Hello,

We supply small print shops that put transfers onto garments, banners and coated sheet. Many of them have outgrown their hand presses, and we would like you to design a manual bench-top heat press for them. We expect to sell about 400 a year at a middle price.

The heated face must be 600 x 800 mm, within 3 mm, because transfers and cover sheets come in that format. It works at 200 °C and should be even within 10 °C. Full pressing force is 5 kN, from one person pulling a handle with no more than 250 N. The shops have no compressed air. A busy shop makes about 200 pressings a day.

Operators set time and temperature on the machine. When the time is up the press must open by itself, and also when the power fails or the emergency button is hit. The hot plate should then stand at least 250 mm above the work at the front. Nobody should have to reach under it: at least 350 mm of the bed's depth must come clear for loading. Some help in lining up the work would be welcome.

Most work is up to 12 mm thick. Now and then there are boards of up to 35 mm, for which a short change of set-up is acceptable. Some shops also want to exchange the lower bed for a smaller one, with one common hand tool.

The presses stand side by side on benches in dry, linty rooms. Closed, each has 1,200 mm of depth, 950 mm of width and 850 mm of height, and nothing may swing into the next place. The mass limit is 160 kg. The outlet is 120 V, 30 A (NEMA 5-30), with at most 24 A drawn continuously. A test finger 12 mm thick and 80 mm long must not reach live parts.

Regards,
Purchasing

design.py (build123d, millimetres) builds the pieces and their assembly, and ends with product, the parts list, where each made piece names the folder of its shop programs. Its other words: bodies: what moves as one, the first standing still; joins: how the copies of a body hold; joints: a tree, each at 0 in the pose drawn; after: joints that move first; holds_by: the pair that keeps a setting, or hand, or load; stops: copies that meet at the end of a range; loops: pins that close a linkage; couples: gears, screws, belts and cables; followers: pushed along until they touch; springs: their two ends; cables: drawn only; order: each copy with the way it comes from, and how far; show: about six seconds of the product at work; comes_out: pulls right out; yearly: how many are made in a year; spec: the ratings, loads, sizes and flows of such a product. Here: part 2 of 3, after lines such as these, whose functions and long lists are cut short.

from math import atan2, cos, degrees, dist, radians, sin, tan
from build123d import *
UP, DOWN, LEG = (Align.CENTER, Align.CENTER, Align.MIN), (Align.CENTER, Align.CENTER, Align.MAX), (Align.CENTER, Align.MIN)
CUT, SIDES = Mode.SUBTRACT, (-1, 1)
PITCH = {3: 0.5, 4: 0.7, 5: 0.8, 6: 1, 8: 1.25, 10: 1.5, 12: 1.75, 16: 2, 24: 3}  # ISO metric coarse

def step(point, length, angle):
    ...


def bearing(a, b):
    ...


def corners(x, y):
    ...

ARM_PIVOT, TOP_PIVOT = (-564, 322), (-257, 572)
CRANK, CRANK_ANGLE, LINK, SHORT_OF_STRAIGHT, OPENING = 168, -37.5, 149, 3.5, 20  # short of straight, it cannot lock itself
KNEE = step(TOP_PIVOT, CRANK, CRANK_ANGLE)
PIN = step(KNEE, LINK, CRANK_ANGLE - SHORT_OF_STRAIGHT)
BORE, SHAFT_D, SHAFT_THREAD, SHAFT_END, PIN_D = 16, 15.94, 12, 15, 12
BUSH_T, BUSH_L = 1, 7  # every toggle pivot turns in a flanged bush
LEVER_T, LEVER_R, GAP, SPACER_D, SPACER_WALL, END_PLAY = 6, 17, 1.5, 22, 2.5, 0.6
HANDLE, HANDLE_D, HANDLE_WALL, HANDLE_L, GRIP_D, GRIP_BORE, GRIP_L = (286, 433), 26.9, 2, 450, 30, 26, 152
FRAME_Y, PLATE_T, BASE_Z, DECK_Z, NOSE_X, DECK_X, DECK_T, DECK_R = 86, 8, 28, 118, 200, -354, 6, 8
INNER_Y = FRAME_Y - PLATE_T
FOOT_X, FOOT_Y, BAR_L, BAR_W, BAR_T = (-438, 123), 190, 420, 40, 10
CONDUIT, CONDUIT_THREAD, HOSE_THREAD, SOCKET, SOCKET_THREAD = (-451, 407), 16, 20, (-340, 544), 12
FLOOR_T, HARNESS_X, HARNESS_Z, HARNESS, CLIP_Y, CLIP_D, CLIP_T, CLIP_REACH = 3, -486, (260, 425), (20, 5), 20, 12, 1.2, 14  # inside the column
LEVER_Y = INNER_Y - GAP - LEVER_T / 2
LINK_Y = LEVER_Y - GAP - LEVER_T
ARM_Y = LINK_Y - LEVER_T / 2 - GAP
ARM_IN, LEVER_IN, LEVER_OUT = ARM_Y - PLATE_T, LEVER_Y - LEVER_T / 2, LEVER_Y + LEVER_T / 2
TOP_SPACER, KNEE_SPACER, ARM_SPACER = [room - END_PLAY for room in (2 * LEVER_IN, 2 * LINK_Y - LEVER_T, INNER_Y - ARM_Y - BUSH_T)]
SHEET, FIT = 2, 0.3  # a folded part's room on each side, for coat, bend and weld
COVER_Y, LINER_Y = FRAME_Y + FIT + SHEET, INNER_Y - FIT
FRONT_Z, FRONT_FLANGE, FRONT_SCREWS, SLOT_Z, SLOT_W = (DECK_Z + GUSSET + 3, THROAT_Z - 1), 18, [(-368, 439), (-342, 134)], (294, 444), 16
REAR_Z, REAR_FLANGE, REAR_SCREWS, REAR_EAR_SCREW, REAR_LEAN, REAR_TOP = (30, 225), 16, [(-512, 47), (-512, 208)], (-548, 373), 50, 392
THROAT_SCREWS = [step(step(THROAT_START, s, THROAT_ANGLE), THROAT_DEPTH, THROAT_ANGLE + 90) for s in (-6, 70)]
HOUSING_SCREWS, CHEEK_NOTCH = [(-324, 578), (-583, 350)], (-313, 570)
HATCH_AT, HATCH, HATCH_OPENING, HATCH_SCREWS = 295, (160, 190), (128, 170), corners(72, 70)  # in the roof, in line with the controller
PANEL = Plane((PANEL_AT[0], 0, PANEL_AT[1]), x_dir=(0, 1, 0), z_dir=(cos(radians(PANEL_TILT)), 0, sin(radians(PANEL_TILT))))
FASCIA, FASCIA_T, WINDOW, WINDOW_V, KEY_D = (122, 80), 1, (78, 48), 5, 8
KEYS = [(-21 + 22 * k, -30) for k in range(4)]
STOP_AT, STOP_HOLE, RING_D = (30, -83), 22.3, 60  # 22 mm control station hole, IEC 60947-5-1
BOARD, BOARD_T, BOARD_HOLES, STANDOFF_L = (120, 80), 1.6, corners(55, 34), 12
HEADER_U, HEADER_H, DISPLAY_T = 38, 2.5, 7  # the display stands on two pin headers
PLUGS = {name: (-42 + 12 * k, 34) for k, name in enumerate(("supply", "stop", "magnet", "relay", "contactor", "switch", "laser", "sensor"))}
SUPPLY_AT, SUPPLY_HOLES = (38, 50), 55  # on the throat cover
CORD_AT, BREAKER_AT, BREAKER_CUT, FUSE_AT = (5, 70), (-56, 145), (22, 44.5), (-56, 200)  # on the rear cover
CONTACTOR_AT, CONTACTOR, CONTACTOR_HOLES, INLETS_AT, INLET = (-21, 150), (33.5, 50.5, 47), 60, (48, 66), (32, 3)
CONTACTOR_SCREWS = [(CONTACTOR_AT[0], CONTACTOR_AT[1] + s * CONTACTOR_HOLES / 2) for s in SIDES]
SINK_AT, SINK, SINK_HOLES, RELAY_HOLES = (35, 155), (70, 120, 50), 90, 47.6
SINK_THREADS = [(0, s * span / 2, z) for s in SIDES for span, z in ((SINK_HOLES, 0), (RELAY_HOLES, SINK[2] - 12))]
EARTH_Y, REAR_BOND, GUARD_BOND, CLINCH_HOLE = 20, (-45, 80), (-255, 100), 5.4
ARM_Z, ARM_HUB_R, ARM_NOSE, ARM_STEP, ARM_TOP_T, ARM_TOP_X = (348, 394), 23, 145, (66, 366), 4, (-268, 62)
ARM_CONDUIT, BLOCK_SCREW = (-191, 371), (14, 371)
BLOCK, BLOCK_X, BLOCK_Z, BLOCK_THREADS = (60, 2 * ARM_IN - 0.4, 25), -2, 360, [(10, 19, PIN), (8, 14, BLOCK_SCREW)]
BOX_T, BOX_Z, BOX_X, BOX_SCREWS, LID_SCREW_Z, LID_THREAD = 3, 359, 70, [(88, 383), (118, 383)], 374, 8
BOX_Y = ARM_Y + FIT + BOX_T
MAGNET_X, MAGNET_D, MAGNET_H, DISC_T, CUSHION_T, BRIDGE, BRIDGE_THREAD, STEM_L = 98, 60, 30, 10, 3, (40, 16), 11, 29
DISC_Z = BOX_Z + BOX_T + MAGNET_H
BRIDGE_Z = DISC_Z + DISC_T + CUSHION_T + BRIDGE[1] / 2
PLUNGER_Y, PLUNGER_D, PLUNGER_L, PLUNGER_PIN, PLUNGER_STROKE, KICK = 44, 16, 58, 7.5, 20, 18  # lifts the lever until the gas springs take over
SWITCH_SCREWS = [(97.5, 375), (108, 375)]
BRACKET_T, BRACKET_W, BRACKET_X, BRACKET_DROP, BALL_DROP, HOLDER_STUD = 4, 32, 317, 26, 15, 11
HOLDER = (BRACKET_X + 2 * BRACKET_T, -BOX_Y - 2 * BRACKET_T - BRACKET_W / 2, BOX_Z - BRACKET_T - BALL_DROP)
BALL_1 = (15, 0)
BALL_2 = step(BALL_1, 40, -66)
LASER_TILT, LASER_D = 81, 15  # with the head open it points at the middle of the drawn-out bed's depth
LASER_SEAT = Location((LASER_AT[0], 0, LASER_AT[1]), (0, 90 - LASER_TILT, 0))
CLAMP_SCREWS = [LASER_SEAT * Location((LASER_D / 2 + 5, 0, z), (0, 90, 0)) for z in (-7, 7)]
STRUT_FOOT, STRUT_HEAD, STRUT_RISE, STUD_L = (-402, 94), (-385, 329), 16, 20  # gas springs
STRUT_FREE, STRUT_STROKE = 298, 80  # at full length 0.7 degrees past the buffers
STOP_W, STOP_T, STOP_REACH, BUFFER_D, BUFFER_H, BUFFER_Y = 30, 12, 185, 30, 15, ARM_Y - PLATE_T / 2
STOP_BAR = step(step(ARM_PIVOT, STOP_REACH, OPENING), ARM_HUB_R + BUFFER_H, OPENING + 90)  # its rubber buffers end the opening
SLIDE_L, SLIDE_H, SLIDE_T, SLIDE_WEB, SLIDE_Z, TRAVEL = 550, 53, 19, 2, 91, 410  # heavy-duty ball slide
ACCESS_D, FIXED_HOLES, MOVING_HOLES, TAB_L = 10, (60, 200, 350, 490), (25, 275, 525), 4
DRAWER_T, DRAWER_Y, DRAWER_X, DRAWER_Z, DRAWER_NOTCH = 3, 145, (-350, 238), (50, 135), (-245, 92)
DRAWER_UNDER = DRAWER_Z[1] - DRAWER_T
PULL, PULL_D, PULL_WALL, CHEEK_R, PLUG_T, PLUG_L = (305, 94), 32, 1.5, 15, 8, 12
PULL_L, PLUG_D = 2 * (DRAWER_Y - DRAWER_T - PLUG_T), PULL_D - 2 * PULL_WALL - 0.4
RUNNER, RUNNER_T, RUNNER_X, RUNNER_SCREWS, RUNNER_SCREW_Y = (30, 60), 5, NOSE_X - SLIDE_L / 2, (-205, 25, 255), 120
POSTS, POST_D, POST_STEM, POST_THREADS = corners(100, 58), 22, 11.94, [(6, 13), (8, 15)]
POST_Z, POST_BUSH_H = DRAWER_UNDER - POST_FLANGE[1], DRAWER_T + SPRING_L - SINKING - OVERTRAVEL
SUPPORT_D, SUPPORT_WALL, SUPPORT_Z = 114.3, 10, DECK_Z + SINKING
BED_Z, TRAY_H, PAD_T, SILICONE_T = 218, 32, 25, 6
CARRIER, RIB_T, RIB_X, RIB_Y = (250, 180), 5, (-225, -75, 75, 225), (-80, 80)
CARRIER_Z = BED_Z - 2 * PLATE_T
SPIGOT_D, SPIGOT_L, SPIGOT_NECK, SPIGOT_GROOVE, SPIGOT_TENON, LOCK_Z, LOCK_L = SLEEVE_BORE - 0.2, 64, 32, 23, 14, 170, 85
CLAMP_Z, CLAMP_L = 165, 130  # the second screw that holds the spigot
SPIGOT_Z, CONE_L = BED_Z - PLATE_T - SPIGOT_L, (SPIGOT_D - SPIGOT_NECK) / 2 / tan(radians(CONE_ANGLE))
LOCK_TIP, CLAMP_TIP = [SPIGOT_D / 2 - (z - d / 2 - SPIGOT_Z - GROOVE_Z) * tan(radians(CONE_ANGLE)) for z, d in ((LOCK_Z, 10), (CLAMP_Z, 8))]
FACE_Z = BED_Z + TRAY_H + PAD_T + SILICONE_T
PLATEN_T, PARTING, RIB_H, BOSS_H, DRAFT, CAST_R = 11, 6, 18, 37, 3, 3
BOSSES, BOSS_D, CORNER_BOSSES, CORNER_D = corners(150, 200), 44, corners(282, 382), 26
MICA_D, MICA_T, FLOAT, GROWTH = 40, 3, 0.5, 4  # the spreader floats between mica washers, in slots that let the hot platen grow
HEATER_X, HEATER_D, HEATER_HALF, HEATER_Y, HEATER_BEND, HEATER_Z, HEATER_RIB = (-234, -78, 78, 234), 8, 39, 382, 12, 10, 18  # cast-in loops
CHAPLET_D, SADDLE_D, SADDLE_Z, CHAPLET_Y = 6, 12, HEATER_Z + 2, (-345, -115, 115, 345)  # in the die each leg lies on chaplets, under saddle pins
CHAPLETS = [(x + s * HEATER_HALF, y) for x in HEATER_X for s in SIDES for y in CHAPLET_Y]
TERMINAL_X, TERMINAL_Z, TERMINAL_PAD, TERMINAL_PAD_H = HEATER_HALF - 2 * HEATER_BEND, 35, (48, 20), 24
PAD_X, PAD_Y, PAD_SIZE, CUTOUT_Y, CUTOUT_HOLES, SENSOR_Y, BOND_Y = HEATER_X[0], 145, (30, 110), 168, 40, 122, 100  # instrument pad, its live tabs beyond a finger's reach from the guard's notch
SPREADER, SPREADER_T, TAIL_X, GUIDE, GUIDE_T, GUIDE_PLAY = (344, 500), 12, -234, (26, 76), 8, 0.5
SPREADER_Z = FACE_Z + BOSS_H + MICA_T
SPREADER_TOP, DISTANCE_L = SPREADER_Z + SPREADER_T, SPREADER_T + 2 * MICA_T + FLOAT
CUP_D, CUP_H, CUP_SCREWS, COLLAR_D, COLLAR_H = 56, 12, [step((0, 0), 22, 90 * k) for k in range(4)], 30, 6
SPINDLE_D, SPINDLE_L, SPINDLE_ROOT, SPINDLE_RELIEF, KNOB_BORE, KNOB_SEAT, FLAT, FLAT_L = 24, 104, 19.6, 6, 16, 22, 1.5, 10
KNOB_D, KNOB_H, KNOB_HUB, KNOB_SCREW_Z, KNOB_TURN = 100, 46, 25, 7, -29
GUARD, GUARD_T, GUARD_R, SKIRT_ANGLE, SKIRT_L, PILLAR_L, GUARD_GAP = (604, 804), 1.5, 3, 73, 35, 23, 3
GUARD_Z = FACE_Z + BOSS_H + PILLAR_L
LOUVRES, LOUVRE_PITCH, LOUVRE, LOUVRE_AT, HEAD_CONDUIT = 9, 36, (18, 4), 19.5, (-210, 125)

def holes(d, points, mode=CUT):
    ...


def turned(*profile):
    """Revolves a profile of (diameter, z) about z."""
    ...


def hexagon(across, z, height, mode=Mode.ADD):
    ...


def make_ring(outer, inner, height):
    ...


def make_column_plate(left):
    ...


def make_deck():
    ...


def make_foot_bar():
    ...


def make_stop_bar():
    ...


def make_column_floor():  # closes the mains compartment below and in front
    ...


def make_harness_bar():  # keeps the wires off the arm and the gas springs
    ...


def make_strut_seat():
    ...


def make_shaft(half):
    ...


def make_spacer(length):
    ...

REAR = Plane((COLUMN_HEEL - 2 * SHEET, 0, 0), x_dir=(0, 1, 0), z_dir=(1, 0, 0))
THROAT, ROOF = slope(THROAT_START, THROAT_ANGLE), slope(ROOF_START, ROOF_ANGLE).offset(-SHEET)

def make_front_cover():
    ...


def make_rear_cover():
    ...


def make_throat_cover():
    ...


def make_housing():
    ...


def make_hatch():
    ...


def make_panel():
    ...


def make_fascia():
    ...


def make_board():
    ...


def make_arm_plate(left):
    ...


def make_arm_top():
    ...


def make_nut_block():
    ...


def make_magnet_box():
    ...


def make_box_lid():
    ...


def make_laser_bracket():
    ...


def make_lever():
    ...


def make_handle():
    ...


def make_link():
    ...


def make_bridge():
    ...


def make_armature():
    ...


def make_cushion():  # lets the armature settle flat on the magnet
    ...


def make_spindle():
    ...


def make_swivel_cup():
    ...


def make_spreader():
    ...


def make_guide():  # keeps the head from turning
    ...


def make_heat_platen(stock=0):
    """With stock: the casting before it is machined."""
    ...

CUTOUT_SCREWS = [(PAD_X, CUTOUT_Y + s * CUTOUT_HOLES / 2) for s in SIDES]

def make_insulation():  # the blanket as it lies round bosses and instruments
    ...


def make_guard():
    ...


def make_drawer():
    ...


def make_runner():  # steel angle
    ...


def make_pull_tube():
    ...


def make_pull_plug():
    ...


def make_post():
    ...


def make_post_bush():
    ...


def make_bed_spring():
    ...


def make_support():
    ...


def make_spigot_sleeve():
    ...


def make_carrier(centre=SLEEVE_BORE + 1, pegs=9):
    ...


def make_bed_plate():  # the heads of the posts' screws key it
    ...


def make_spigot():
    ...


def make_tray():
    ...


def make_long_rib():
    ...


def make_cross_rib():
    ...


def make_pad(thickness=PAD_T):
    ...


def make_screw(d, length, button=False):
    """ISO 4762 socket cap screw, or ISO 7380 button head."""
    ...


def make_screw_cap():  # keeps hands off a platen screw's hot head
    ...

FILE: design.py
def make_cap_nut(d):
    across = {8: 13, 10: 16, 12: 18}[d]  # DIN 1587
    with BuildPart() as nut:
        Cylinder(0.475 * across, 2 * d, align=UP)
        fillet(nut.edges().sort_by(Axis.Z)[-1], 0.46 * across)
        hexagon(across, 0, 0.8 * d)
        Cylinder(d / 2, 1.2 * d, align=UP, mode=CUT)
    return nut.part

def make_shoulder_screw():  # ISO 7379
    with BuildPart() as screw:
        turned((0, -16), (10, -16), (10, 0), (PIN_D - 0.04, 0), (PIN_D - 0.04, 20), (18, 20), (18, 27), (16, 28), (0, 28))
        hexagon(6, 23, 5, CUT)
    return screw.part


def make_bush(d):  # ISO 3547, flanged
    with BuildPart() as bush:
        turned((d, BUSH_T - BUSH_L), (d + 2 * BUSH_T, BUSH_T - BUSH_L), (d + 2 * BUSH_T, 0), (d + 8, 0), (d + 8, BUSH_T), (d, BUSH_T))
    return bush.part


def make_plunger_body():
    with BuildPart() as body:
        Cylinder(PLUNGER_D / 2, PLUNGER_L, align=UP)
        Cylinder(PLUNGER_PIN / 2 + 0.05, 2 * PLUNGER_STROKE, align=UP, mode=CUT)
        hexagon(8, PLUNGER_L - 6, 6, CUT)
    return body.part


def make_plunger_pin():
    with BuildPart() as pin:
        Cylinder(PLUNGER_PIN / 2, 2 * PLUNGER_STROKE, align=UP)
        fillet(pin.edges().sort_by(Axis.Z)[0], 3)
    return pin.part


def make_buffer():
    with BuildPart() as buffer:
        turned((0, -BUFFER_H), (BUFFER_D - 5, -BUFFER_H), (BUFFER_D, 0), (BUFFER_D - 2, 0), (BUFFER_D - 2, -2), (0, -2))
    return buffer.part


def make_buffer_stud():
    with BuildPart() as stud:
        turned((0, -2), (BUFFER_D - 2, -2), (BUFFER_D - 2, 0), (8, 0), (8, 20), (0, 20))
    return stud.part


def make_clip():
    with BuildPart() as clip:
        with BuildSketch(Plane.XZ):
            Rectangle(CLIP_REACH + 5, 2 * CLIP_T, align=(Align.MIN, Align.MIN))
            holes(CLIP_D + 2 * CLIP_T, [(0, CLIP_D / 2 + CLIP_T)], Mode.ADD)
            holes(CLIP_D, [(0, CLIP_D / 2 + CLIP_T)])
        extrude(amount=5, both=True)
        with Locations((CLIP_REACH, 0)):
            Hole(4.4 / 2)
    return clip.part


def make_foot():
    with BuildPart() as foot:
        turned((0, 2), (44, 2), (45, 3), (45, 9), (41, 12), (14, 14), (10, 14), (10, BASE_Z + BAR_T + 10), (0, BASE_Z + BAR_T + 10))
        hexagon(14, 14, 6)
    return foot.part


def make_grip():
    with BuildPart() as grip:
        Cylinder(GRIP_D / 2, GRIP_L, align=UP)
        fillet(grip.edges().sort_by(Axis.Z)[-1], 7)
        Cylinder(GRIP_BORE / 2, GRIP_L - 7, align=UP, mode=CUT)
    return grip.part


def make_knob():
    with BuildPart() as knob:
        with BuildSketch(Plane.XY.offset(KNOB_HUB)) as star:
            Circle(KNOB_D / 2 + 1)
            with PolarLocations(72, 5):
                Circle(35, mode=CUT)
            fillet(star.vertices(), 7)
        extrude(amount=KNOB_H - KNOB_HUB)
        fillet(knob.edges().filter_by(Axis.Z, reverse=True), 5)
        turned((0, 0), (34, 0), (34, 14), (37, 14), (39, KNOB_HUB), (0, KNOB_HUB))
        with Locations((0, 0, KNOB_H + 148)):
            Sphere(150, mode=CUT)
        Cylinder(KNOB_BORE / 2, KNOB_SEAT + 2, align=UP, mode=CUT)
        with Locations(Location((0, 0, KNOB_SCREW_Z), (0, 90, 0))):
            Cylinder(6 / 2, 20, align=UP, mode=CUT)
    return knob.part


def make_set_screw():
    with BuildPart() as screw:
        Cylinder(6 / 2, 10, align=DOWN)
        hexagon(3, -3, 3, CUT)
    return screw.part


def make_ball_knob():  # DIN 319 C40
    with BuildPart() as ball:
        with Locations((0, 0, 17)):
            Sphere(20)
        split(bisect_by=Plane.XY)
        Cylinder(10 / 2, 18, align=UP, mode=CUT)
    return ball.part


def make_rod(d, length, align):
    with BuildPart() as rod:
        Cylinder(d / 2, length, align=align)
    return rod.part


def make_ball_stud():
    with BuildPart() as stud:
        turned((0, -STUD_L), (10, -STUD_L), (10, 0), (9, 0), (9, STRUT_RISE), (0, STRUT_RISE))
        hexagon(13, 0, 5.6)
        with Locations((0, 0, STRUT_RISE)):
            Sphere(8)
    return stud.part


def make_strut_half(d, length, bore=0):
    """The tube or the rod of a gas spring, from its ball socket along x."""
    with BuildPart() as half:
        with Locations((0, 0, 3)):
            Cylinder(25 / 2, 16)
        with Locations(Location((32, 0, 0), (0, 90, 0))):
            Cylinder(16 / 2, 22, align=DOWN)
            Cylinder(d / 2, length, align=UP)
        if bore:
            with Locations(Location((38, 0, 0), (0, 90, 0))):
                Cylinder(bore / 2, length, align=UP, mode=CUT)
        Sphere(8.1, mode=CUT)
        Cylinder(5, 6, align=DOWN, mode=CUT)
    return half.part


def make_rail(height, web, lip, screws, end_stops):
    """One rail of a ball slide: a channel along -x, its web at z = web."""
    way = 1 if lip > web else -1
    with BuildPart() as rail:
        with BuildSketch(Plane.YZ):
            with Locations((0, (web + lip) / 2)):
                Rectangle(height, abs(lip - web))
            with Locations((0, (web + lip) / 2 + SLIDE_WEB * way)):
                Rectangle(height - 7.4, abs(lip - web), mode=CUT)
        extrude(amount=-SLIDE_L)
        for x in FIXED_HOLES + MOVING_HOLES:
            with Locations((-x, 0)):
                Hole((4.5 if x in screws else ACCESS_D) / 2)
        with Locations(*[(-x, 0, web + 6 * way) for x in end_stops]):
            Box(TAB_L, 10, 12)
    return rail.part


def make_heater():
    """A sheathed rod in one loop, whose ends rise side by side to ceramic beads and screw terminals."""
    x, y, top = HEATER_HALF, HEATER_Y, TERMINAL_PAD_H + 2
    with BuildPart() as heater:
        with BuildLine() as path:
            for s in SIDES:
                turn = Vector(s * (x - HEATER_BEND), y, HEATER_Z)
                Line((s * TERMINAL_X, y, top), (s * TERMINAL_X, y, HEATER_Z + HEATER_BEND))
                TangentArc((s * TERMINAL_X, y, HEATER_Z + HEATER_BEND), turn, tangent=(0, 0, -1))
                TangentArc(turn, (s * x, y - HEATER_BEND, HEATER_Z), tangent=(s, 0, 0))
                Line((s * x, y - HEATER_BEND, HEATER_Z), (s * x, HEATER_BEND - y, HEATER_Z))
                TangentArc((s * x, HEATER_BEND - y, HEATER_Z), (turn.X, -y, HEATER_Z), tangent=(0, -1, 0))
            Line((HEATER_BEND - x, -y, HEATER_Z), (x - HEATER_BEND, -y, HEATER_Z))
        with BuildSketch(Plane((TERMINAL_X, y, top))):
            Circle(HEATER_D / 2)
        sweep(path=path.wire())
        with Locations(*[(s * TERMINAL_X, y, top) for s in SIDES]):
            Cylinder(3.5, 3, align=UP)
            Cylinder(2, TERMINAL_Z - top, align=UP)
    return heater.part


def make_chaplet(stem=0):
    """A peg that cradles a rod. Its stem stands in the die's floor, and is milled off with the heated face."""
    with BuildPart() as chaplet:
        with Locations((0, 0, HEATER_Z)):
            Cylinder(CHAPLET_D / 2, HEATER_Z + stem, align=DOWN)
            Cylinder(HEATER_D / 2, 2 * CHAPLET_D, rotation=(90, 0, 0), mode=CUT)
    return chaplet.part

def make_cutout():
    with BuildPart() as cutout:
        with BuildSketch():
            SlotOverall(CUTOUT_HOLES + 8, 10, rotation=90)
            holes(3.4, [(0, s * CUTOUT_HOLES / 2) for s in SIDES])
        extrude(amount=1)
        Cylinder(11, 15, align=UP)
        with GridLocations(12, 0, 2, 1):
            Box(0.8, 6.3, 22, align=UP)
        Cylinder(2, 19, align=UP)  # reset button
    return cutout.part


def make_fitting(thread, across, height, bore, reach=8):
    """A conduit fitting, gland or screw-in sensor: thread, hexagon and ferrule."""
    with BuildPart() as fitting:
        turned((0, -reach), (thread, -reach), (thread, 0), (across - 2, 0), (across - 2, height - 1), (across - 4, height), (0, height))
        hexagon(across, 0, 0.45 * height)
        Hole(bore / 2)
    return fitting.part


def make_nut(thread, across, height):
    with BuildPart() as nut:
        hexagon(across, 0, height)
        Hole(thread / 2)
    return nut.part


def make_thin_nut(d):  # ISO 4035; locks the plunger's setting, and the ball knob on its rod
    return make_nut(d, {10: 16, 16: 24}[d], d / 2)


def make_lock_nut(d):  # ISO 7040
    across, height, top = {5: (8, 4.7, 6.2), 8: (13, 6.8, 9.2), 10: (16, 8.4, 11.4)}[d]
    with BuildPart() as nut:
        Cylinder(0.45 * across, top, align=UP)
        add(make_nut(d, across, height))
        Hole(d / 2)
    return nut.part


def make_clinch_nut():
    with BuildPart() as nut:
        turned((4, -0.9), (CLINCH_HOLE, -0.9), (CLINCH_HOLE, 0), (7.9, 0), (7.9, 2), (4, 2))
    return nut.part


def make_fuse_holder():
    with BuildPart() as holder:
        turned((0, -34), (10, -34), (10, -10), (12, -10), (12, 0), (15, 0), (15, 3), (12, 3), (12, 10), (0, 10))
    return holder.part


def make_connector():  # GX12 socket with its plug
    with BuildPart() as connector:
        turned((0, -10), (SOCKET_THREAD, -10), (SOCKET_THREAD, 0), (17, 0), (17, 3), (15, 3), (15, 13), (11, 13), (11, 25), (13, 25), (13, 31), (0, 31))
    return connector.part


def make_magnet():
    with BuildPart() as magnet:
        Cylinder(MAGNET_D / 2, MAGNET_H, align=UP)
        Cylinder(8 / 2, 14, align=UP, mode=CUT)
    return magnet.part


def make_block(size, screws=(), d=3, depth=None):
    """The case of a bought electric part, with its fixing holes."""
    with BuildPart() as block:
        Box(*size, align=UP)
        fillet(block.edges().filter_by(Axis.Z), 1)
        for place in screws:
            with Locations(place):
                Cylinder(d / 2, depth or size[2], align=UP, mode=CUT)
    return block.part


def make_relay():
    with BuildPart() as relay:
        Box(45, 60, 23, align=UP)
        with Locations(*[(0, s * RELAY_HOLES / 2, 3) for s in SIDES]):
            Box(10, 14, 20, align=UP, mode=CUT)
            Hole(4.5 / 2)
        with Locations(*[(x, y, 23) for x, y in corners(13, 24)]):
            Cylinder(4, 3, align=UP)
    return relay.part

def make_contactor():
    with BuildPart() as contactor:
        with BuildSketch():
            Rectangle(CONTACTOR[0], CONTACTOR_HOLES + 8.5)
            holes(4.5, [(0, s * CONTACTOR_HOLES / 2) for s in SIDES])
        extrude(amount=2)
        Box(*CONTACTOR, align=UP)
        with GridLocations(20, 18, 2, 3):  # coil, line and load tabs
            Box(6.3, 0.8, CONTACTOR[2] + 9, align=UP)
    return contactor.part


def make_heat_sink():
    with BuildPart() as sink:
        Box(*SINK, align=UP)
        with Locations(*[(s * SINK[0] / 2, 0, z) for s in SIDES for z in range(4, SINK[2] - 6, 8)]):
            Box(SINK[0] - 12, SINK[1], 6, align=UP, mode=CUT)
        with Locations(*SINK_THREADS):
            Cylinder(4 / 2, 12, align=UP, mode=CUT)
    return sink.part


def make_breaker():
    with BuildPart() as breaker:
        Box(25, 49, 3, align=DOWN)
        Box(18, 32, 7, align=DOWN)
        Box(BREAKER_CUT[0] - 0.2, BREAKER_CUT[1] - 0.2, 40, align=UP)
        with Locations((0, 0, SHEET)):  # the snap wings
            Box(8, BREAKER_CUT[1] + 1.2, 6, align=UP)
        with Locations(*[(x, y, 40) for x, y in corners(5, 15)]):
            Box(6.3, 0.8, 9, align=UP)
    return breaker.part


def make_plug():  # NEMA 5-30P
    with BuildPart() as plug:
        Box(60, 48, 48, align=UP)
        fillet(plug.edges().filter_by(Axis.X), 14)
        for y, z, w, h in ((-11, 30, 2.4, 9.5), (11, 30, 2.4, 12.7), (0, 11, 6.4, 6.4)):
            with Locations((42, y, z)):
                Box(24, w, h)
    return plug.part


def make_display():
    with BuildPart() as display:
        with Locations(*[(s * HEADER_U, 0) for s in SIDES]):
            Box(2.5, 10, HEADER_H, align=UP)
        with Locations((0, 0, HEADER_H)):
            Box(WINDOW[0] + 4, WINDOW[1] + 4, DISPLAY_T, align=UP)
            Box(WINDOW[0] - 1, WINDOW[1] - 1, DISPLAY_T + 3, align=UP)
    return display.part


def make_key():
    with BuildPart() as key:
        turned((0, 0), (3.5, 0), (3.5, 9), (KEY_D, 9), (KEY_D, 14), (KEY_D - 2, 14.6), (0, 14.6))
        Box(6, 6, 3.6, align=UP)
    return key.part


def make_stop_body():
    with BuildPart() as body:
        turned((0, -40), (20, -40), (20, -14), (22, -14), (22, 0), (29, 0), (29, 9), (27, 11), (22.2, 11), (22.2, 3), (0, 3))
    return body.part


def make_stop_button():
    with BuildPart() as button:
        turned((0, 7), (22, 7), (22, 14), (20, 15), (0, 15))
    return button.part


def make_holder_body():
    """Two link plates and the clamp of a ball-jointed laser holder."""
    with BuildPart() as holder:
        with BuildSketch(Plane.XZ.offset(4), Plane.XZ.offset(-6)):
            SlotCenterPoint((Vector(BALL_1) + Vector(BALL_2)) / 2, BALL_2, 17)
            holes(7, [BALL_1, BALL_2])
        extrude(amount=2)
        with Locations(LASER_SEAT):
            Cylinder(11, 28)
            Box(16, 13, 16, align=(Align.MAX, Align.CENTER, Align.CENTER))
            Cylinder(LASER_D / 2, 28, mode=CUT)
        with Locations(*CLAMP_SCREWS):
            Cylinder(3 / 2, 6, align=DOWN, mode=CUT)
    return holder.part


def make_holder_balls():
    with BuildPart() as balls:
        with Locations(Rot(0, 90, 0)):
            Cylinder(5 / 2, HOLDER_STUD, align=DOWN)
            Cylinder(5, 5, align=UP)
            Cylinder(2.5, BALL_1[0], align=UP)
        with Locations(Location((BALL_2[0], 0, BALL_2[1]), (0, -LASER_TILT, 0))):
            Cylinder(2.5, 18, align=DOWN)
        with Locations(*[(x, 0, z) for x, z in (BALL_1, BALL_2)]):
            Sphere(5.3)
        with Locations(*[Location((x, 0, z), (90, 0, 0)) for x, z in (step(BALL_1, s, -66) for s in (12, 29))]):  # the links' screws
            Cylinder(2, 8)
            with Locations((0, 0, 7), (0, 0, -7)):
                Cylinder(3.2, 2)
    return balls.part


def make_laser():
    with BuildPart() as laser:
        turned((0, -17), (10, -17), (10, -19), (LASER_D, -19), (LASER_D, 46), (LASER_D - 2, 47), (0, 47))
    return laser.part


# Places

def across(point, y, s):
    """On an axis through a point of the side view, at y on side s, with z pointing outward."""
    return Location((point[0], s * y, point[1]), (-90 * s, 0, 0))


def both(points, y):
    return [across(p, y, s) for s in SIDES for p in points]


def on_strut(point, s, turn=0):
    return across(point, ARM_IN, s) * Rot(180, 0, 0) * Pos(0, 0, STRUT_RISE) * Rot(0, 0, s * bearing(STRUT_FOOT, STRUT_HEAD) + turn)


FLIP, FORWARD = Rot(180, 0, 0), Rot(0, 90, 0)
ON_PANEL, ON_REAR, ON_THROAT = PANEL.location, REAR.location, THROAT.location
ON_BOARD = ON_PANEL * Pos(0, 0, -STANDOFF_L) * Rot(0, 180, 0)
ON_SUPPLY = ON_THROAT * Pos(-SUPPLY_AT[0], SUPPLY_AT[1], SHEET)
ON_RELAY = ON_REAR * Pos(*SINK_AT, SHEET + SINK[2])
ON_CONTACTOR = ON_REAR * Pos(*CONTACTOR_AT, SHEET)
ON_HATCH = ROOF.location * Pos(0, HATCH_AT)
ON_STOP_BAR = Location((STOP_BAR[0], 0, STOP_BAR[1]), (0, -OPENING, 0))
ON_HARNESS = [Location((HARNESS_X, 0, z), (0, -90, 0)) for z in HARNESS_Z]
ON_CLIPS = [p * Pos(0, s * CLIP_Y, HARNESS[1]) * Rot(0, 0, 90 * s) for p in ON_HARNESS for s in SIDES]
ON_PLUNGER = Pos(MAGNET_X, PLUNGER_Y, BOX_Z + BOX_T)
ON_PLUG = Location((-580, 300, 0), (0, 0, 90))
ON_STOP = ON_PANEL * Pos(*STOP_AT, 1)
ON_SLIDES = [across((NOSE_X, SLIDE_Z), FRAME_Y, s) for s in SIDES]
ON_KNOB = Pos(0, 0, SPREADER_TOP + SPINDLE_L) * Rot(0, 0, KNOB_TURN)
ON_LOCK_KNOB = Pos(LOCK_TIP + LOCK_L - 16, 0, LOCK_Z) * FORWARD
ON_LASER = Pos(*HOLDER) * LASER_SEAT
ON_SWITCH = across(((SWITCH_SCREWS[0][0] + SWITCH_SCREWS[1][0]) / 2, SWITCH_SCREWS[0][1] + 10), ARM_IN, -1) * Rot(0, 180, 0)
ON_BOSSES = [Pos(*p, FACE_Z + BOSS_H) for p in BOSSES]
RIB_Z = FACE_Z + RIB_H
SHAFT_ENDS = both([ARM_PIVOT, TOP_PIVOT], FRAME_Y) + both([KNEE], LEVER_OUT)
BOX_HOLES = [across(p, y, s) for s, y in zip(SIDES, (BOX_Y + BRACKET_T, BOX_Y)) for p in BOX_SCREWS]
RUNNER_HOLES = [Pos(RUNNER_X + x, s * RUNNER_SCREW_Y, DRAWER_Z[1]) for s in SIDES for x in RUNNER_SCREWS]
EARTH_POINTS = [Pos(FOOT_X[0], s * EARTH_Y, BASE_Z + BAR_T) for s in SIDES] + [Pos(PAD_X, BOND_Y, RIB_Z)]  # the cord's, the frame's, the platen's
EARTH_STUDS = [ON_REAR * Pos(*REAR_BOND, SHEET), Pos(*GUARD_BOND, GUARD_Z) * FLIP]
CLINCH_NUTS = (both(THROAT_SCREWS, LINER_Y - SHEET) + both([REAR_EAR_SCREW], LINER_Y - SHEET)
               + [ON_REAR * Pos(*p) for p in CONTACTOR_SCREWS] + [ON_HATCH * Pos(*p) for p in HATCH_SCREWS])
FEET = [(x, s * FOOT_Y) for x in FOOT_X for s in SIDES]

if __name__ == "__main__":
    m3x4, m3x6, m4x8, m4x12 = [make_screw(d, length, True) for d, length in ((3, 4), (3, 6), (4, 8), (4, 12))]
    m4x6, m6x12, m8x20 = make_screw(4, 6, True), make_screw(6, 12, True), make_screw(8, 20)
    washer6, washer8, washer12 = make_ring(12, 6.4, 1.6), make_ring(16, 8.4, 1.6), make_ring(24, 13, 2.5)
    heater, stud, fitting, hose_fitting = make_heater(), make_ball_stud(), make_fitting(CONDUIT_THREAD, 22, 18, 12), make_fitting(HOSE_THREAD, 24, 24, 14)
    assembly = Compound(children=[
        Pos(0, -FRAME_Y + PLATE_T / 2) * make_column_plate(True),  # Left column plate-1
        Pos(0, FRAME_Y - PLATE_T / 2) * make_column_plate(False),  # Right column plate-1
        Pos(0, 0, DECK_Z - DECK_T) * make_deck(),  # Deck-1
        *[Pos(x, 0, BASE_Z) * make_foot_bar() for x in FOOT_X],  # Foot bar
        Pos(0, 0, BASE_Z + BAR_T) * make_column_floor(),  # Column floor-1
        ON_STOP_BAR * make_stop_bar(),  # Stop bar-1
        *[ON_STOP_BAR * Pos(0, s * BUFFER_Y) * make_buffer() for s in SIDES],  # Buffer
        *[ON_STOP_BAR * Pos(0, s * BUFFER_Y) * make_buffer_stud() for s in SIDES],  # Buffer stud
        *[p * make_harness_bar() for p in ON_HARNESS],  # Harness bar
        *[p * make_clip() for p in ON_CLIPS],  # Cable clip
        *[p * Pos(CLIP_REACH, 0, 2 * CLIP_T) * m4x8 for p in ON_CLIPS],  # Clip screw
        *[Pos(*p) * make_foot() for p in FEET],  # Foot
        *[Pos(*p) * make_rod(43, 2, UP) for p in FEET],  # Foot pad
        *[Pos(*p, BASE_Z + BAR_T) * make_cap_nut(10) for p in FEET],  # Foot nut
        *[p * make_ring(8, 4.3, 1.5) for p in EARTH_POINTS + EARTH_STUDS],  # Earth lock washer
        *[p * Pos(0, 0, 1.5) * m4x8 for p in EARTH_POINTS],  # Earth screw
        *[p * Pos(0, 0, -t) * make_rod(4, 12, UP) for p, t in zip(EARTH_STUDS, (SHEET, GUARD_T))],  # Earth stud
        *[p * Pos(0, 0, 1.5) * make_nut(4, 7, 3.2) for p in EARTH_STUDS],  # Earth nut
        make_front_cover(),  # Front cover-1
        make_rear_cover(),  # Rear cover-1
        make_throat_cover(),  # Throat cover-1
        make_housing(),  # Housing-1
        ON_HATCH * Pos(0, 0, SHEET) * make_hatch(),  # Hatch-1
        *[ON_HATCH * Pos(*p, 2 * SHEET) * m4x8 for p in HATCH_SCREWS],  # Hatch screw
        *[p * m4x8 for p in both(FRONT_SCREWS, COVER_Y) + both(REAR_SCREWS, COVER_Y) + both(HOUSING_SCREWS, COVER_Y)],  # Cover screw
        *[p * make_screw(4, 16, True) for p in both(THROAT_SCREWS, FRAME_Y) + both([REAR_EAR_SCREW], FRAME_Y)],  # Flange screw
        *[p * FLIP * make_clinch_nut() for p in CLINCH_NUTS],  # Clinch nut
        ON_PANEL * Pos(0, 0, -SHEET) * make_panel(),  # Panel-1
        ON_PANEL * make_fascia(),  # Fascia-1
        *[ON_PANEL * Pos(*p) * FLIP * make_ring(4.2, 3, STANDOFF_L) for p in BOARD_HOLES],  # Standoff
        ON_BOARD * make_board(),  # Controller board-1
        *[ON_BOARD * Pos(*p, BOARD_T) * m3x6 for p in BOARD_HOLES],  # Board screw
        ON_PANEL * Pos(0, WINDOW_V, -STANDOFF_L) * make_display(),  # Display-1
        *[ON_PANEL * Pos(*p, -STANDOFF_L) * make_key() for p in KEYS],  # Key
        ON_PANEL * Pos(*STOP_AT) * make_ring(RING_D, STOP_HOLE, 1),  # Yellow ring-1
        ON_STOP * make_stop_body(),  # Stop switch-1
        ON_STOP * make_stop_button(),  # Stop button-1
        ON_PANEL * Pos(*STOP_AT, -SHEET) * FLIP * make_nut(22, 26, 5),  # Stop switch nut-1
        ON_SUPPLY * make_block((51, 78, 28), [(0, s * SUPPLY_HOLES / 2) for s in SIDES], depth=3),  # Power supply-1
        *[ON_SUPPLY * Pos(0, s * SUPPLY_HOLES / 2, -SHEET) * FLIP * m3x4 for s in SIDES],  # Supply screw
        ON_REAR * Pos(*SINK_AT, SHEET) * make_heat_sink(),  # Heat sink-1
        *[ON_REAR * Pos(SINK_AT[0], SINK_AT[1] + s * SINK_HOLES / 2) * FLIP * m4x12 for s in SIDES],  # Sink screw
        ON_RELAY * make_relay(),  # Solid state relay-1
        *[ON_RELAY * Pos(0, s * RELAY_HOLES / 2, 3) * m4x12 for s in SIDES],  # Relay screw
        ON_CONTACTOR * make_contactor(),  # Contactor-1
        *[ON_REAR * Pos(*p, SHEET + 2) * m4x8 for p in CONTACTOR_SCREWS],  # Contactor screw
        ON_REAR * Pos(*BREAKER_AT) * make_breaker(),  # Breaker switch-1
        ON_REAR * Pos(*FUSE_AT) * FLIP * make_fuse_holder(),  # Fuse holder-1
        ON_REAR * Pos(*FUSE_AT, SHEET) * make_nut(12, 15, 3),  # Fuse holder nut-1
        ON_REAR * Pos(*CORD_AT) * FLIP * make_fitting(20, 24, 24, 11),  # Cord gland-1
        ON_PLUG * make_plug(),  # Mains plug-1
        ON_REAR * Pos(*CORD_AT, SHEET) * make_nut(20, 24, 3),  # Gland nut-1
        Pos(*HEAD_CONDUIT, GUARD_Z) * FLIP * make_nut(20, 24, 3),  # Gland nut-2
        Pos(*HEAD_CONDUIT, GUARD_Z + GUARD_T) * hose_fitting,  # Head fitting-1
        across(CONDUIT, FRAME_Y, 1) * hose_fitting,  # Head fitting-2
        *[p * fitting for p in (across(CONDUIT, FRAME_Y, -1), across(ARM_CONDUIT, ARM_Y, -1))],  # Conduit fitting
        across(SOCKET, FRAME_Y, -1) * make_connector(),  # Laser connector-1
        *[across(p, 0, 1) * make_shaft(FRAME_Y) for p in (ARM_PIVOT, TOP_PIVOT)],  # Pivot shaft
        across(KNEE, 0, 1) * make_shaft(LEVER_OUT),  # Knee shaft-1
        *[p * washer12 for p in SHAFT_ENDS + both([PIN], LINK_Y + LEVER_T / 2)],  # Pivot washer
        *[p * Pos(0, 0, 2.5) * make_cap_nut(12) for p in SHAFT_ENDS],  # Pivot nut
        *[p * make_bush(BORE) for p in both([TOP_PIVOT], LEVER_OUT) + both([KNEE], LINK_Y + LEVER_T / 2) + both([ARM_PIVOT], ARM_Y)],  # Pivot bush
        *[p * FLIP * make_bush(PIN_D) for p in both([PIN], LINK_Y - LEVER_T / 2)],  # Pin bush
        *[p * make_ring(18, PIN_D, 1) for p in both([PIN], LINK_Y + LEVER_T / 2 + 2.5)],  # Outer shim

        *[p * make_spacer(ARM_SPACER) for p in both([ARM_PIVOT], ARM_Y + BUSH_T + END_PLAY / 2)],  # Arm spacer
        across(TOP_PIVOT, -TOP_SPACER / 2, 1) * make_spacer(TOP_SPACER),  # Top spacer-1
        across(KNEE, -KNEE_SPACER / 2, 1) * make_spacer(KNEE_SPACER),  # Knee spacer-1
        *[p * make_strut_seat() for p in both([STRUT_FOOT], ARM_IN)],  # Strut seat
        *[p * make_ring(30, 10.5, 2.5) for p in both([STRUT_FOOT], FRAME_Y)],  # Seat washer
        *[p * make_ring(16, 10.2, 2.5) for p in both([STRUT_FOOT], FRAME_Y + 2.5)],  # Seat lock washer
        *[p * make_screw(10, 16, True) for p in both([STRUT_FOOT], FRAME_Y + 5)],  # Seat screw
        *[p * FLIP * stud for p in both([STRUT_FOOT], ARM_IN) + both([STRUT_HEAD], ARM_IN)],  # Gas spring stud
        *[p * make_lock_nut(10) for p in both([STRUT_HEAD], ARM_Y)],  # Stud nut
        *[on_strut(STRUT_FOOT, s) * make_strut_half(14, 146) for s in SIDES],  # Gas spring rod
        *[on_strut(STRUT_HEAD, s, 180) * make_strut_half(28, 151, 14.2) for s in SIDES],  # Gas spring tube
        Pos(0, PLATE_T / 2 - ARM_Y) * make_arm_plate(True),  # Left arm plate-1
        Pos(0, ARM_Y - PLATE_T / 2) * make_arm_plate(False),  # Right arm plate-1
        Pos(0, 0, ARM_Z[1] - ARM_TOP_T) * make_arm_top(),  # Arm top-1

        Pos(0, 0, BLOCK_Z) * make_nut_block(),  # Nut block-1
        *[p * washer8 for p in both([BLOCK_SCREW], ARM_Y)],  # Block washer
        *[p * m8x20 for p in both([BLOCK_SCREW], ARM_Y + 1.6)],  # Block screw
        *[p * make_shoulder_screw() for p in both([PIN], BLOCK[1] / 2)],  # Link pin
        make_magnet_box(),  # Magnet box-1
        Pos(ARM_NOSE, 0) * make_box_lid(),  # Box lid-1
        *[Pos(ARM_NOSE + SHEET, s * (ARM_Y - PLATE_T / 2), LID_SCREW_Z) * FORWARD * m4x8 for s in SIDES],  # Lid screw
        *[p * washer6 for p in BOX_HOLES],  # Box washer
        *[p * Pos(0, 0, 1.6) * make_screw(6, 16) for p in BOX_HOLES[:2]],  # Bracket screw
        *[p * Pos(0, 0, 1.6) * make_screw(6, 12) for p in BOX_HOLES[2:]],  # Box screw
        Pos(MAGNET_X, 0, BOX_Z + BOX_T) * make_magnet(),  # Electromagnet-1
        Pos(MAGNET_X, 0, BOX_Z) * FLIP * make_screw(8, 12),  # Magnet screw-1
        ON_SWITCH * make_block((18, 36, 18), [(s * 5.25, -10) for s in SIDES], 3.2),  # Closing switch-1
        *[across(p, 18 - ARM_IN, 1) * make_screw(3, 25) for p in SWITCH_SCREWS],  # Switch screw
        make_laser_bracket(),  # Laser bracket-1
        Pos(*HOLDER) * make_holder_balls(),  # Holder balls-1
        Pos(*HOLDER) * make_holder_body(),  # Holder body-1
        Pos(*HOLDER) * Pos(-BRACKET_T, 0) * FORWARD * FLIP * make_lock_nut(5),  # Holder nut-1
        ON_LASER * make_laser(),  # Laser-1
        *[Pos(*HOLDER) * p * make_screw(3, 5) for p in CLAMP_SCREWS],  # Clamp screw
        *[Pos(0, s * LEVER_Y) * make_lever() for s in SIDES],  # Lever
        across(HANDLE, -HANDLE_L / 2, 1) * make_handle(),  # Handle-1
        *[p * make_grip() for p in both([HANDLE], HANDLE_L / 2 + 7 - GRIP_L)],  # Grip
        *[across(KNEE, -s * LINK_Y, -1) * Rot(0, 0, bearing(KNEE, PIN)) * make_link() for s in SIDES],  # Link
        Pos(MAGNET_X, 0, BRIDGE_Z) * make_bridge(),  # Bridge-1
        *[p * washer8 for p in both([(MAGNET_X, BRIDGE_Z)], LEVER_OUT)],  # Bridge washer
        *[p * make_screw(8, 16) for p in both([(MAGNET_X, BRIDGE_Z)], LEVER_OUT + 1.6)],  # Bridge screw
        ON_PLUNGER * Pos(0, 0, PLUNGER_STROKE - KICK) * make_plunger_body(),  # Plunger body-1
        ON_PLUNGER * make_plunger_pin(),  # Plunger pin-1
        Pos(MAGNET_X, PLUNGER_Y, BRIDGE_Z - BRIDGE[1] / 2) * FLIP * make_thin_nut(PLUNGER_D),  # Plunger nut-1
        Pos(MAGNET_X, 0, DISC_Z) * make_armature(),  # Armature-1
        Pos(MAGNET_X, 0, DISC_Z + DISC_T) * make_cushion(),  # Cushion-1
        Pos(MAGNET_X, 0, BRIDGE_Z + BRIDGE[1] / 2) * washer8,  # Armature washer-1
        Pos(MAGNET_X, 0, BRIDGE_Z + BRIDGE[1] / 2 + 1.6) * make_cap_nut(8),  # Armature nut-1
        ON_KNOB * Pos(0, 0, -SPINDLE_L) * make_spindle(),  # Spindle-1
        ON_KNOB * make_knob(),  # Knob-1
        ON_KNOB * Pos(KNOB_BORE / 2 - FLAT + 10, 0, KNOB_SCREW_Z) * FORWARD * make_set_screw(),  # Knob screw-1
        Pos(0, 0, SPREADER_TOP) * make_swivel_cup(),  # Swivel cup-1
        *[Pos(*p, SPREADER_Z) * FLIP * make_screw(6, 20) for p in CUP_SCREWS],  # Cup screw
        Pos(0, 0, SPREADER_Z) * make_spreader(),  # Spreader-1
        *[Pos(TAIL_X, s * (ARM_Y + GUIDE_PLAY + GUIDE_T / 2), SPREADER_Z) * make_guide() for s in SIDES],  # Guide
        *[p * make_spacer(DISTANCE_L) for p in ON_BOSSES],  # Distance sleeve
        *[p * Pos(0, 0, z) * make_ring(MICA_D, SPACER_D + 0.5, MICA_T) for z in (0, MICA_T + SPREADER_T) for p in ON_BOSSES],  # Mica washer
        *[p * Pos(0, 0, DISTANCE_L) * make_ring(30, 17, 3) for p in ON_BOSSES],  # Platen washer
        *[p * Pos(0, 0, DISTANCE_L + 3) * make_ring(24.4, 16.2, 3.5) for p in ON_BOSSES],  # Lock washer
        *[p * Pos(0, 0, DISTANCE_L + 6.5) * make_screw(16, 45) for p in ON_BOSSES],  # Platen screw
        *[p * Pos(0, 0, DISTANCE_L + 7.5) * make_screw_cap() for p in ON_BOSSES],  # Screw cap
        Pos(0, 0, FACE_Z) * make_heat_platen(),  # Heat platen-1
        *[Pos(x, 0, FACE_Z) * heater for x in HEATER_X],  # Heater
        *[Pos(*p, FACE_Z) * make_chaplet() for p in CHAPLETS],  # Chaplet
        Pos(PAD_X, CUTOUT_Y, RIB_Z) * make_cutout(),  # Thermal cut-out-1
        *[Pos(*p, RIB_Z + 1) * m3x6 for p in CUTOUT_SCREWS],  # Cut-out screw
        Pos(PAD_X, SENSOR_Y, RIB_Z) * make_fitting(6, 10, 10, 2),  # Thermocouple-1
        Pos(0, 0, RIB_Z) * make_insulation(),  # Insulation-1
        *[Pos(*p, FACE_Z + BOSS_H) * make_ring(16, 8.4, PILLAR_L) for p in CORNER_BOSSES],  # Guard spacer
        Pos(0, 0, GUARD_Z) * make_guard(),  # Guard-1
        *[Pos(*p, GUARD_Z + GUARD_T) * washer8 for p in CORNER_BOSSES],  # Guard washer
        *[Pos(*p, GUARD_Z + GUARD_T + 1.6) * make_screw(8, 40) for p in CORNER_BOSSES],  # Guard screw
        *[p * make_rail(SLIDE_H, 0, SLIDE_T - 2.5, FIXED_HOLES, (TAB_L / 2, SLIDE_L - TAB_L / 2)) for p in ON_SLIDES],  # Slide outer rail
        *[p * make_rail(SLIDE_H - 7.6, SLIDE_T, 5, MOVING_HOLES, (TRAVEL + 1.5 * TAB_L, SLIDE_L - 1.5 * TAB_L)) for p in ON_SLIDES],  # Slide inner rail
        *[p * Pos(-x, 0, SLIDE_WEB) * m4x8 for p in ON_SLIDES for x in FIXED_HOLES],  # Slide screw
        *[p * Pos(-x, 0, SLIDE_T - SLIDE_WEB) * FLIP * m4x6 for p in ON_SLIDES for x in MOVING_HOLES],  # Rail screw
        *[Pos(RUNNER_X, s * (FRAME_Y + SLIDE_T), DRAWER_UNDER) * Rot(0, 0, 90 - 90 * s) * make_runner() for s in SIDES],  # Runner
        make_drawer(),  # Drawer-1
        *[p * washer8 for p in RUNNER_HOLES],  # Runner washer
        *[p * Pos(0, 0, 1.6) * make_ring(12.7, 8.1, 2) for p in RUNNER_HOLES],  # Runner lock washer
        *[p * Pos(0, 0, 3.6) * make_screw(8, 25) for p in RUNNER_HOLES],  # Runner screw
        *[p * Pos(0, 0, -DRAWER_T - RUNNER_T) * FLIP * make_lock_nut(8) for p in RUNNER_HOLES],  # Runner nut
        across(PULL, -PULL_L / 2, 1) * make_pull_tube(),  # Pull tube-1
        *[p * FLIP * make_pull_plug() for p in both([PULL], DRAWER_Y - DRAWER_T)],  # Pull plug
        *[p * m6x12 for p in both([PULL], DRAWER_Y)],  # Pull screw
        *[Pos(*p, DRAWER_Z[1]) * make_bed_spring() for p in POSTS],  # Bed spring
        *[Pos(*p, DRAWER_UNDER) * make_post_bush() for p in POSTS],  # Post bush
        *[Pos(*p, POST_Z) * make_post() for p in POSTS],  # Post
        *[Pos(*p, POST_Z) * FLIP * make_ring(18, 6.4, 1.6) for p in POSTS],  # Post washer
        *[Pos(*p, POST_Z - 1.6) * FLIP * m6x12 for p in POSTS],  # Post screw
        Pos(0, 0, SUPPORT_Z) * make_support(),  # Support-1
        Pos(0, 0, SPIGOT_Z) * make_spigot_sleeve(),  # Spigot sleeve-1
        Pos(0, 0, CARRIER_Z) * make_carrier(),  # Carrier-1
        *[Pos(*p, CARRIER_Z + PLATE_T) * m8x20 for p in POSTS],  # Carrier screw
        Pos(LOCK_TIP + LOCK_L, 0, LOCK_Z) * FORWARD * make_rod(10, LOCK_L, DOWN),  # Lock rod-1
        ON_LOCK_KNOB * make_ball_knob(),  # Lock knob-1
        ON_LOCK_KNOB * FLIP * make_thin_nut(10),  # Rod nut-1
        across((0, CLAMP_Z), CLAMP_TIP + CLAMP_L, -1) * make_screw(8, CLAMP_L),  # Spigot screw-1
        Pos(0, 0, SPIGOT_Z) * make_spigot(),  # Spigot-1
        Pos(0, 0, BED_Z - PLATE_T) * make_bed_plate(),  # Bed plate-1
        *[Location((x, 0, BED_Z), (0, 0, 90)) * make_long_rib() for x in RIB_X],  # Long rib
        *[Pos(0, y, BED_Z) * make_cross_rib() for y in RIB_Y],  # Cross rib
        Pos(0, 0, BED_Z + TRAY_H - SHEET) * make_tray(),  # Tray-1
        Pos(0, 0, BED_Z + TRAY_H) * make_pad(),  # Pad-1
        Pos(0, 0, FACE_Z - SILICONE_T) * make_pad(SILICONE_T),  # Top sheet-1
    ])


def made(material, finish, *names, **more):
    return {name: {"folder": name.lower().replace(" ", "_"), "material": material, "finish": finish, **more} for name in names}


def bought(name, finish, *pieces, **more):
    return {piece: {"bought": name, "finish": finish, **more} for piece in pieces}


def thread(male, d, start, end, pitch=None):
    start, end = [p if isinstance(p, tuple) else (0, 0, p) for p in (start, end)]
    return {"male": male, "d": d, "pitch": pitch or PITCH[d], "from": start, "to": end}


def n(name, *numbers):
    """Copies by number: n("Foot", 1, 4) is Foot-1 to Foot-4."""
    return [f"{name}-{k}" for k in range(numbers[0], numbers[-1] + 1)]


def first(*names):
    return [f"{name}-1" for name in names]


def put(copies, way=None, travel=60):
    return {"put": copies, "from": list(way), "travel": travel} if way else {"put": copies}


def pairs(name, start=1, each=1):
    """Copies that go in from the left and from the right."""
    return [put(n(name, start, start + each - 1), LEFT), put(n(name, start + each, start + 2 * each - 1), RIGHT)]


def group(name, way, travel, *steps):
    return [{"group": name, "steps": list(steps)}, put([f"@{name}"], way, travel)]


def xyz(point, y=0):
    return [point[0], y, point[1]]


def spot(place, *local):
    return list((place * Pos(*local)).position)


ABOVE, BELOW, LEFT, RIGHT, AHEAD, BEHIND = (0, 0, 1), (0, 0, -1), (0, -1, 0), (0, 1, 0), (1, 0, 0), (-1, 0, 0)
OUT, IN = PANEL.z_dir, -PANEL.z_dir
STRUT_WAY = xyz(step((0, 0), 1, bearing(STRUT_FOOT, STRUT_HEAD)))
STEEL, BLACK, GREY, ZINC = "mild steel S235", "#1c1c1e paint", "#565a63 paint", "zinc steel"
GAS_SPRING, SLIDE = f"gas spring 14/28, stroke {STRUT_STROKE}, length {STRUT_FREE}, 1100 N, damped to 0.1 m/s, ball sockets", "heavy-duty telescopic ball slide 53 x 19 x 550 with access holes and hold-in detent, 410 travel, 100 kg a pair"
PLUNGER, BUFFER = "long-stroke spring plunger M16 x 58, stroke 20, acetal pin, socket, steel body, 30 to 80 N", "rubber foot with stud 30 x 15, M8 x 20, 40 kg"
FOOT = "levelling foot M10 x 28, steel base 45, rubber pad, 350 kg"
STOP_SWITCH, LASER_HOLDER = "emergency stop button 22 mm, one-piece body, flat red head, latching, 1 NC", "laser holder with two ball joints, for 15 mm modules"

SCREWS = {"ISO7380 M3x4": ["Supply screw"], "ISO7380 M3x6": ["Board screw", "Cut-out screw"], "ISO7380 M4x6": ["Rail screw"],
          "ISO7380 M4x8": ["Cover screw", "Earth screw", "Lid screw", "Slide screw", "Hatch screw", "Clip screw", "Contactor screw"], "ISO7380 M4x12": ["Sink screw", "Relay screw"],
          "ISO7380 M4x16": ["Flange screw"], "ISO7380 M6x12": ["Pull screw", "Post screw"], "ISO7380 M10x16": ["Seat screw"], "ISO4762 M3x5": ["Clamp screw"], "ISO4762 M3x25": ["Switch screw"],
          "ISO4762 M6x12": ["Box screw"], "ISO4762 M6x16": ["Bracket screw"], "ISO4762 M6x20": ["Cup screw"], "ISO4762 M8x12": ["Magnet screw"], "ISO4762 M8x16": ["Bridge screw"],
          "ISO4762 M8x20": ["Block screw", "Carrier screw"], "ISO4762 M8x25": ["Runner screw"], "ISO4026 M6x10": ["Knob screw"], f"ROD M10x{LOCK_L}": ["Lock rod"],
          "DIN1587 M8": ["Armature nut"], "DIN1587 M10": ["Foot nut"], "DIN1587 M12": ["Pivot nut"], f"STANDOFF M3x{STANDOFF_L}": ["Standoff"], "CLINCH M4": ["Clinch nut"],
          "STUD M4x12": ["Earth stud"], "ISO4032 M4": ["Earth nut"], "ISO4035 M10": ["Rod nut"], "ISO4035 M16": ["Plunger nut"], "ISO7040 M5": ["Holder nut"], "ISO7040 M8": ["Runner nut"], "ISO7040 M10": ["Stud nut"],
          "ISO7089 M6": ["Box washer"], "ISO7089 M8": ["Block washer", "Bridge washer", "Armature washer", "Runner washer"], "ISO7089 M12": ["Pivot washer"], "ISO7089 M16": ["Platen washer"],
          "large washer M6, DIN 9021": ["Post washer"], "large washer M10, DIN 9021": ["Seat washer"], "spring lock washer M16, DIN 7980": ["Lock washer"],
          "spring lock washer M10, DIN 7980": ["Seat lock washer"], "serrated lock washer M4, DIN 6798 A": ["Earth lock washer"],
          "spring lock washer M8, DIN 7980": ["Runner lock washer"], "shim ring 12 x 18 x 1, steel, DIN 988": ["Outer shim"]}


HOSE_R, CONDUIT_R, CORD_R, LEAD_R, MAINS_R, SIGNAL_R = 56, 50, 40, 18, 12.5, 8  # bend radii, 3.5 diameters or more


def run(body, r, *points):
    """A cable's way on one body: straight from point to point, with an arc of radius r at each corner. Between two runs it hangs free."""
    points = [Vector(*p) for p in points]
    ways = [(b - a).normalized() for a, b in zip(points, points[1:])]
    route = [(points[0], ways[0])]
    for p, a, b in zip(points[1:], ways, ways[1:]):
        half = radians(a.get_angle(b)) / 2
        route += [(p - a * r * tan(half), a), (p + (b - a).normalized() * r * (1 / cos(half) - 1), (a + b).normalized()), (p + b * r * tan(half), b)] if half else [(p, a)]
    return [[body, list(p), list(way)] for p, way in route + [(points[-1], ways[-1])]]


def cable(d, finish, route):
    return {"d": d, "finish": finish, "through": route}


def stand_off(terminal, x):
    """From a terminal on the rear cover, straight forward to x."""
    return [terminal, (x, *terminal[1:])]


def jumper(finish, a, b, x):
    return cable(3.5, finish, run("frame", MAINS_R, *stand_off(a, x), *stand_off(b, x)[::-1]))


def signal(plug, way, ends, conduit=(), body=None, beyond=()):
    """A red and a black wire from a plug of the controller; a conduit takes them on to another body."""
    (u, v), wires = PLUGS[plug], []
    for s, colour, end in zip(SIDES, ("red silicone", "black silicone"), ends):
        start = [*[spot(ON_BOARD, u + s * 1.25, v, z) for z in (BOARD_T, 16)], (-385, -u, 640), *way]
        route = run("frame", SIGNAL_R, *start) + conduit + run(body, SIGNAL_R, *beyond, end) if conduit else run("frame", SIGNAL_R, *start, end)
        wires.append(cable(1.6, colour, route))
    return wires

def mouth(s):
    return [xyz(CONDUIT, s * y) for y in (INNER_Y - 30, INNER_Y)]


CLIP_X, PAST_CLIP = HARNESS_X - HARNESS[1] - CLIP_T - 2, 28  # the wires bear on the clips, on the side of the bar
SIGNALS = [(CLIP_X, -CLIP_Y, z) for z in (HARNESS_Z[1] + PAST_CLIP, *HARNESS_Z[::-1], HARNESS_Z[0] - PAST_CLIP)]  # down through the left clips
RISER = [(CLIP_X, CLIP_Y, z) for _, _, z in SIGNALS[::-1]]  # the mains go up through the right ones
TURN_OFF, OVER_BAR = [*SIGNALS[:2], (CLIP_X, -CLIP_Y, CONDUIT[1])], [*RISER, (CONDUIT[0], CLIP_Y + 15, RISER[-1][2]), *mouth(1)]
TO_ARM = (run("frame", CONDUIT_R, xyz(CONDUIT, -FRAME_Y - 18), xyz(CONDUIT, -135), (-393, -169, 390))
          + run("arm", CONDUIT_R, (-226, -159, 357), xyz(ARM_CONDUIT, -95), xyz(ARM_CONDUIT, -ARM_Y - 18)))
TO_HEAD = (run("frame", HOSE_R, xyz(CONDUIT, FRAME_Y + 24), xyz(CONDUIT, 222), (-429, 241, 429))
           + run("head", HOSE_R, (-240, 154, 460), (*HEAD_CONDUIT, 447), (*HEAD_CONDUIT, GUARD_Z + GUARD_T + 24)))
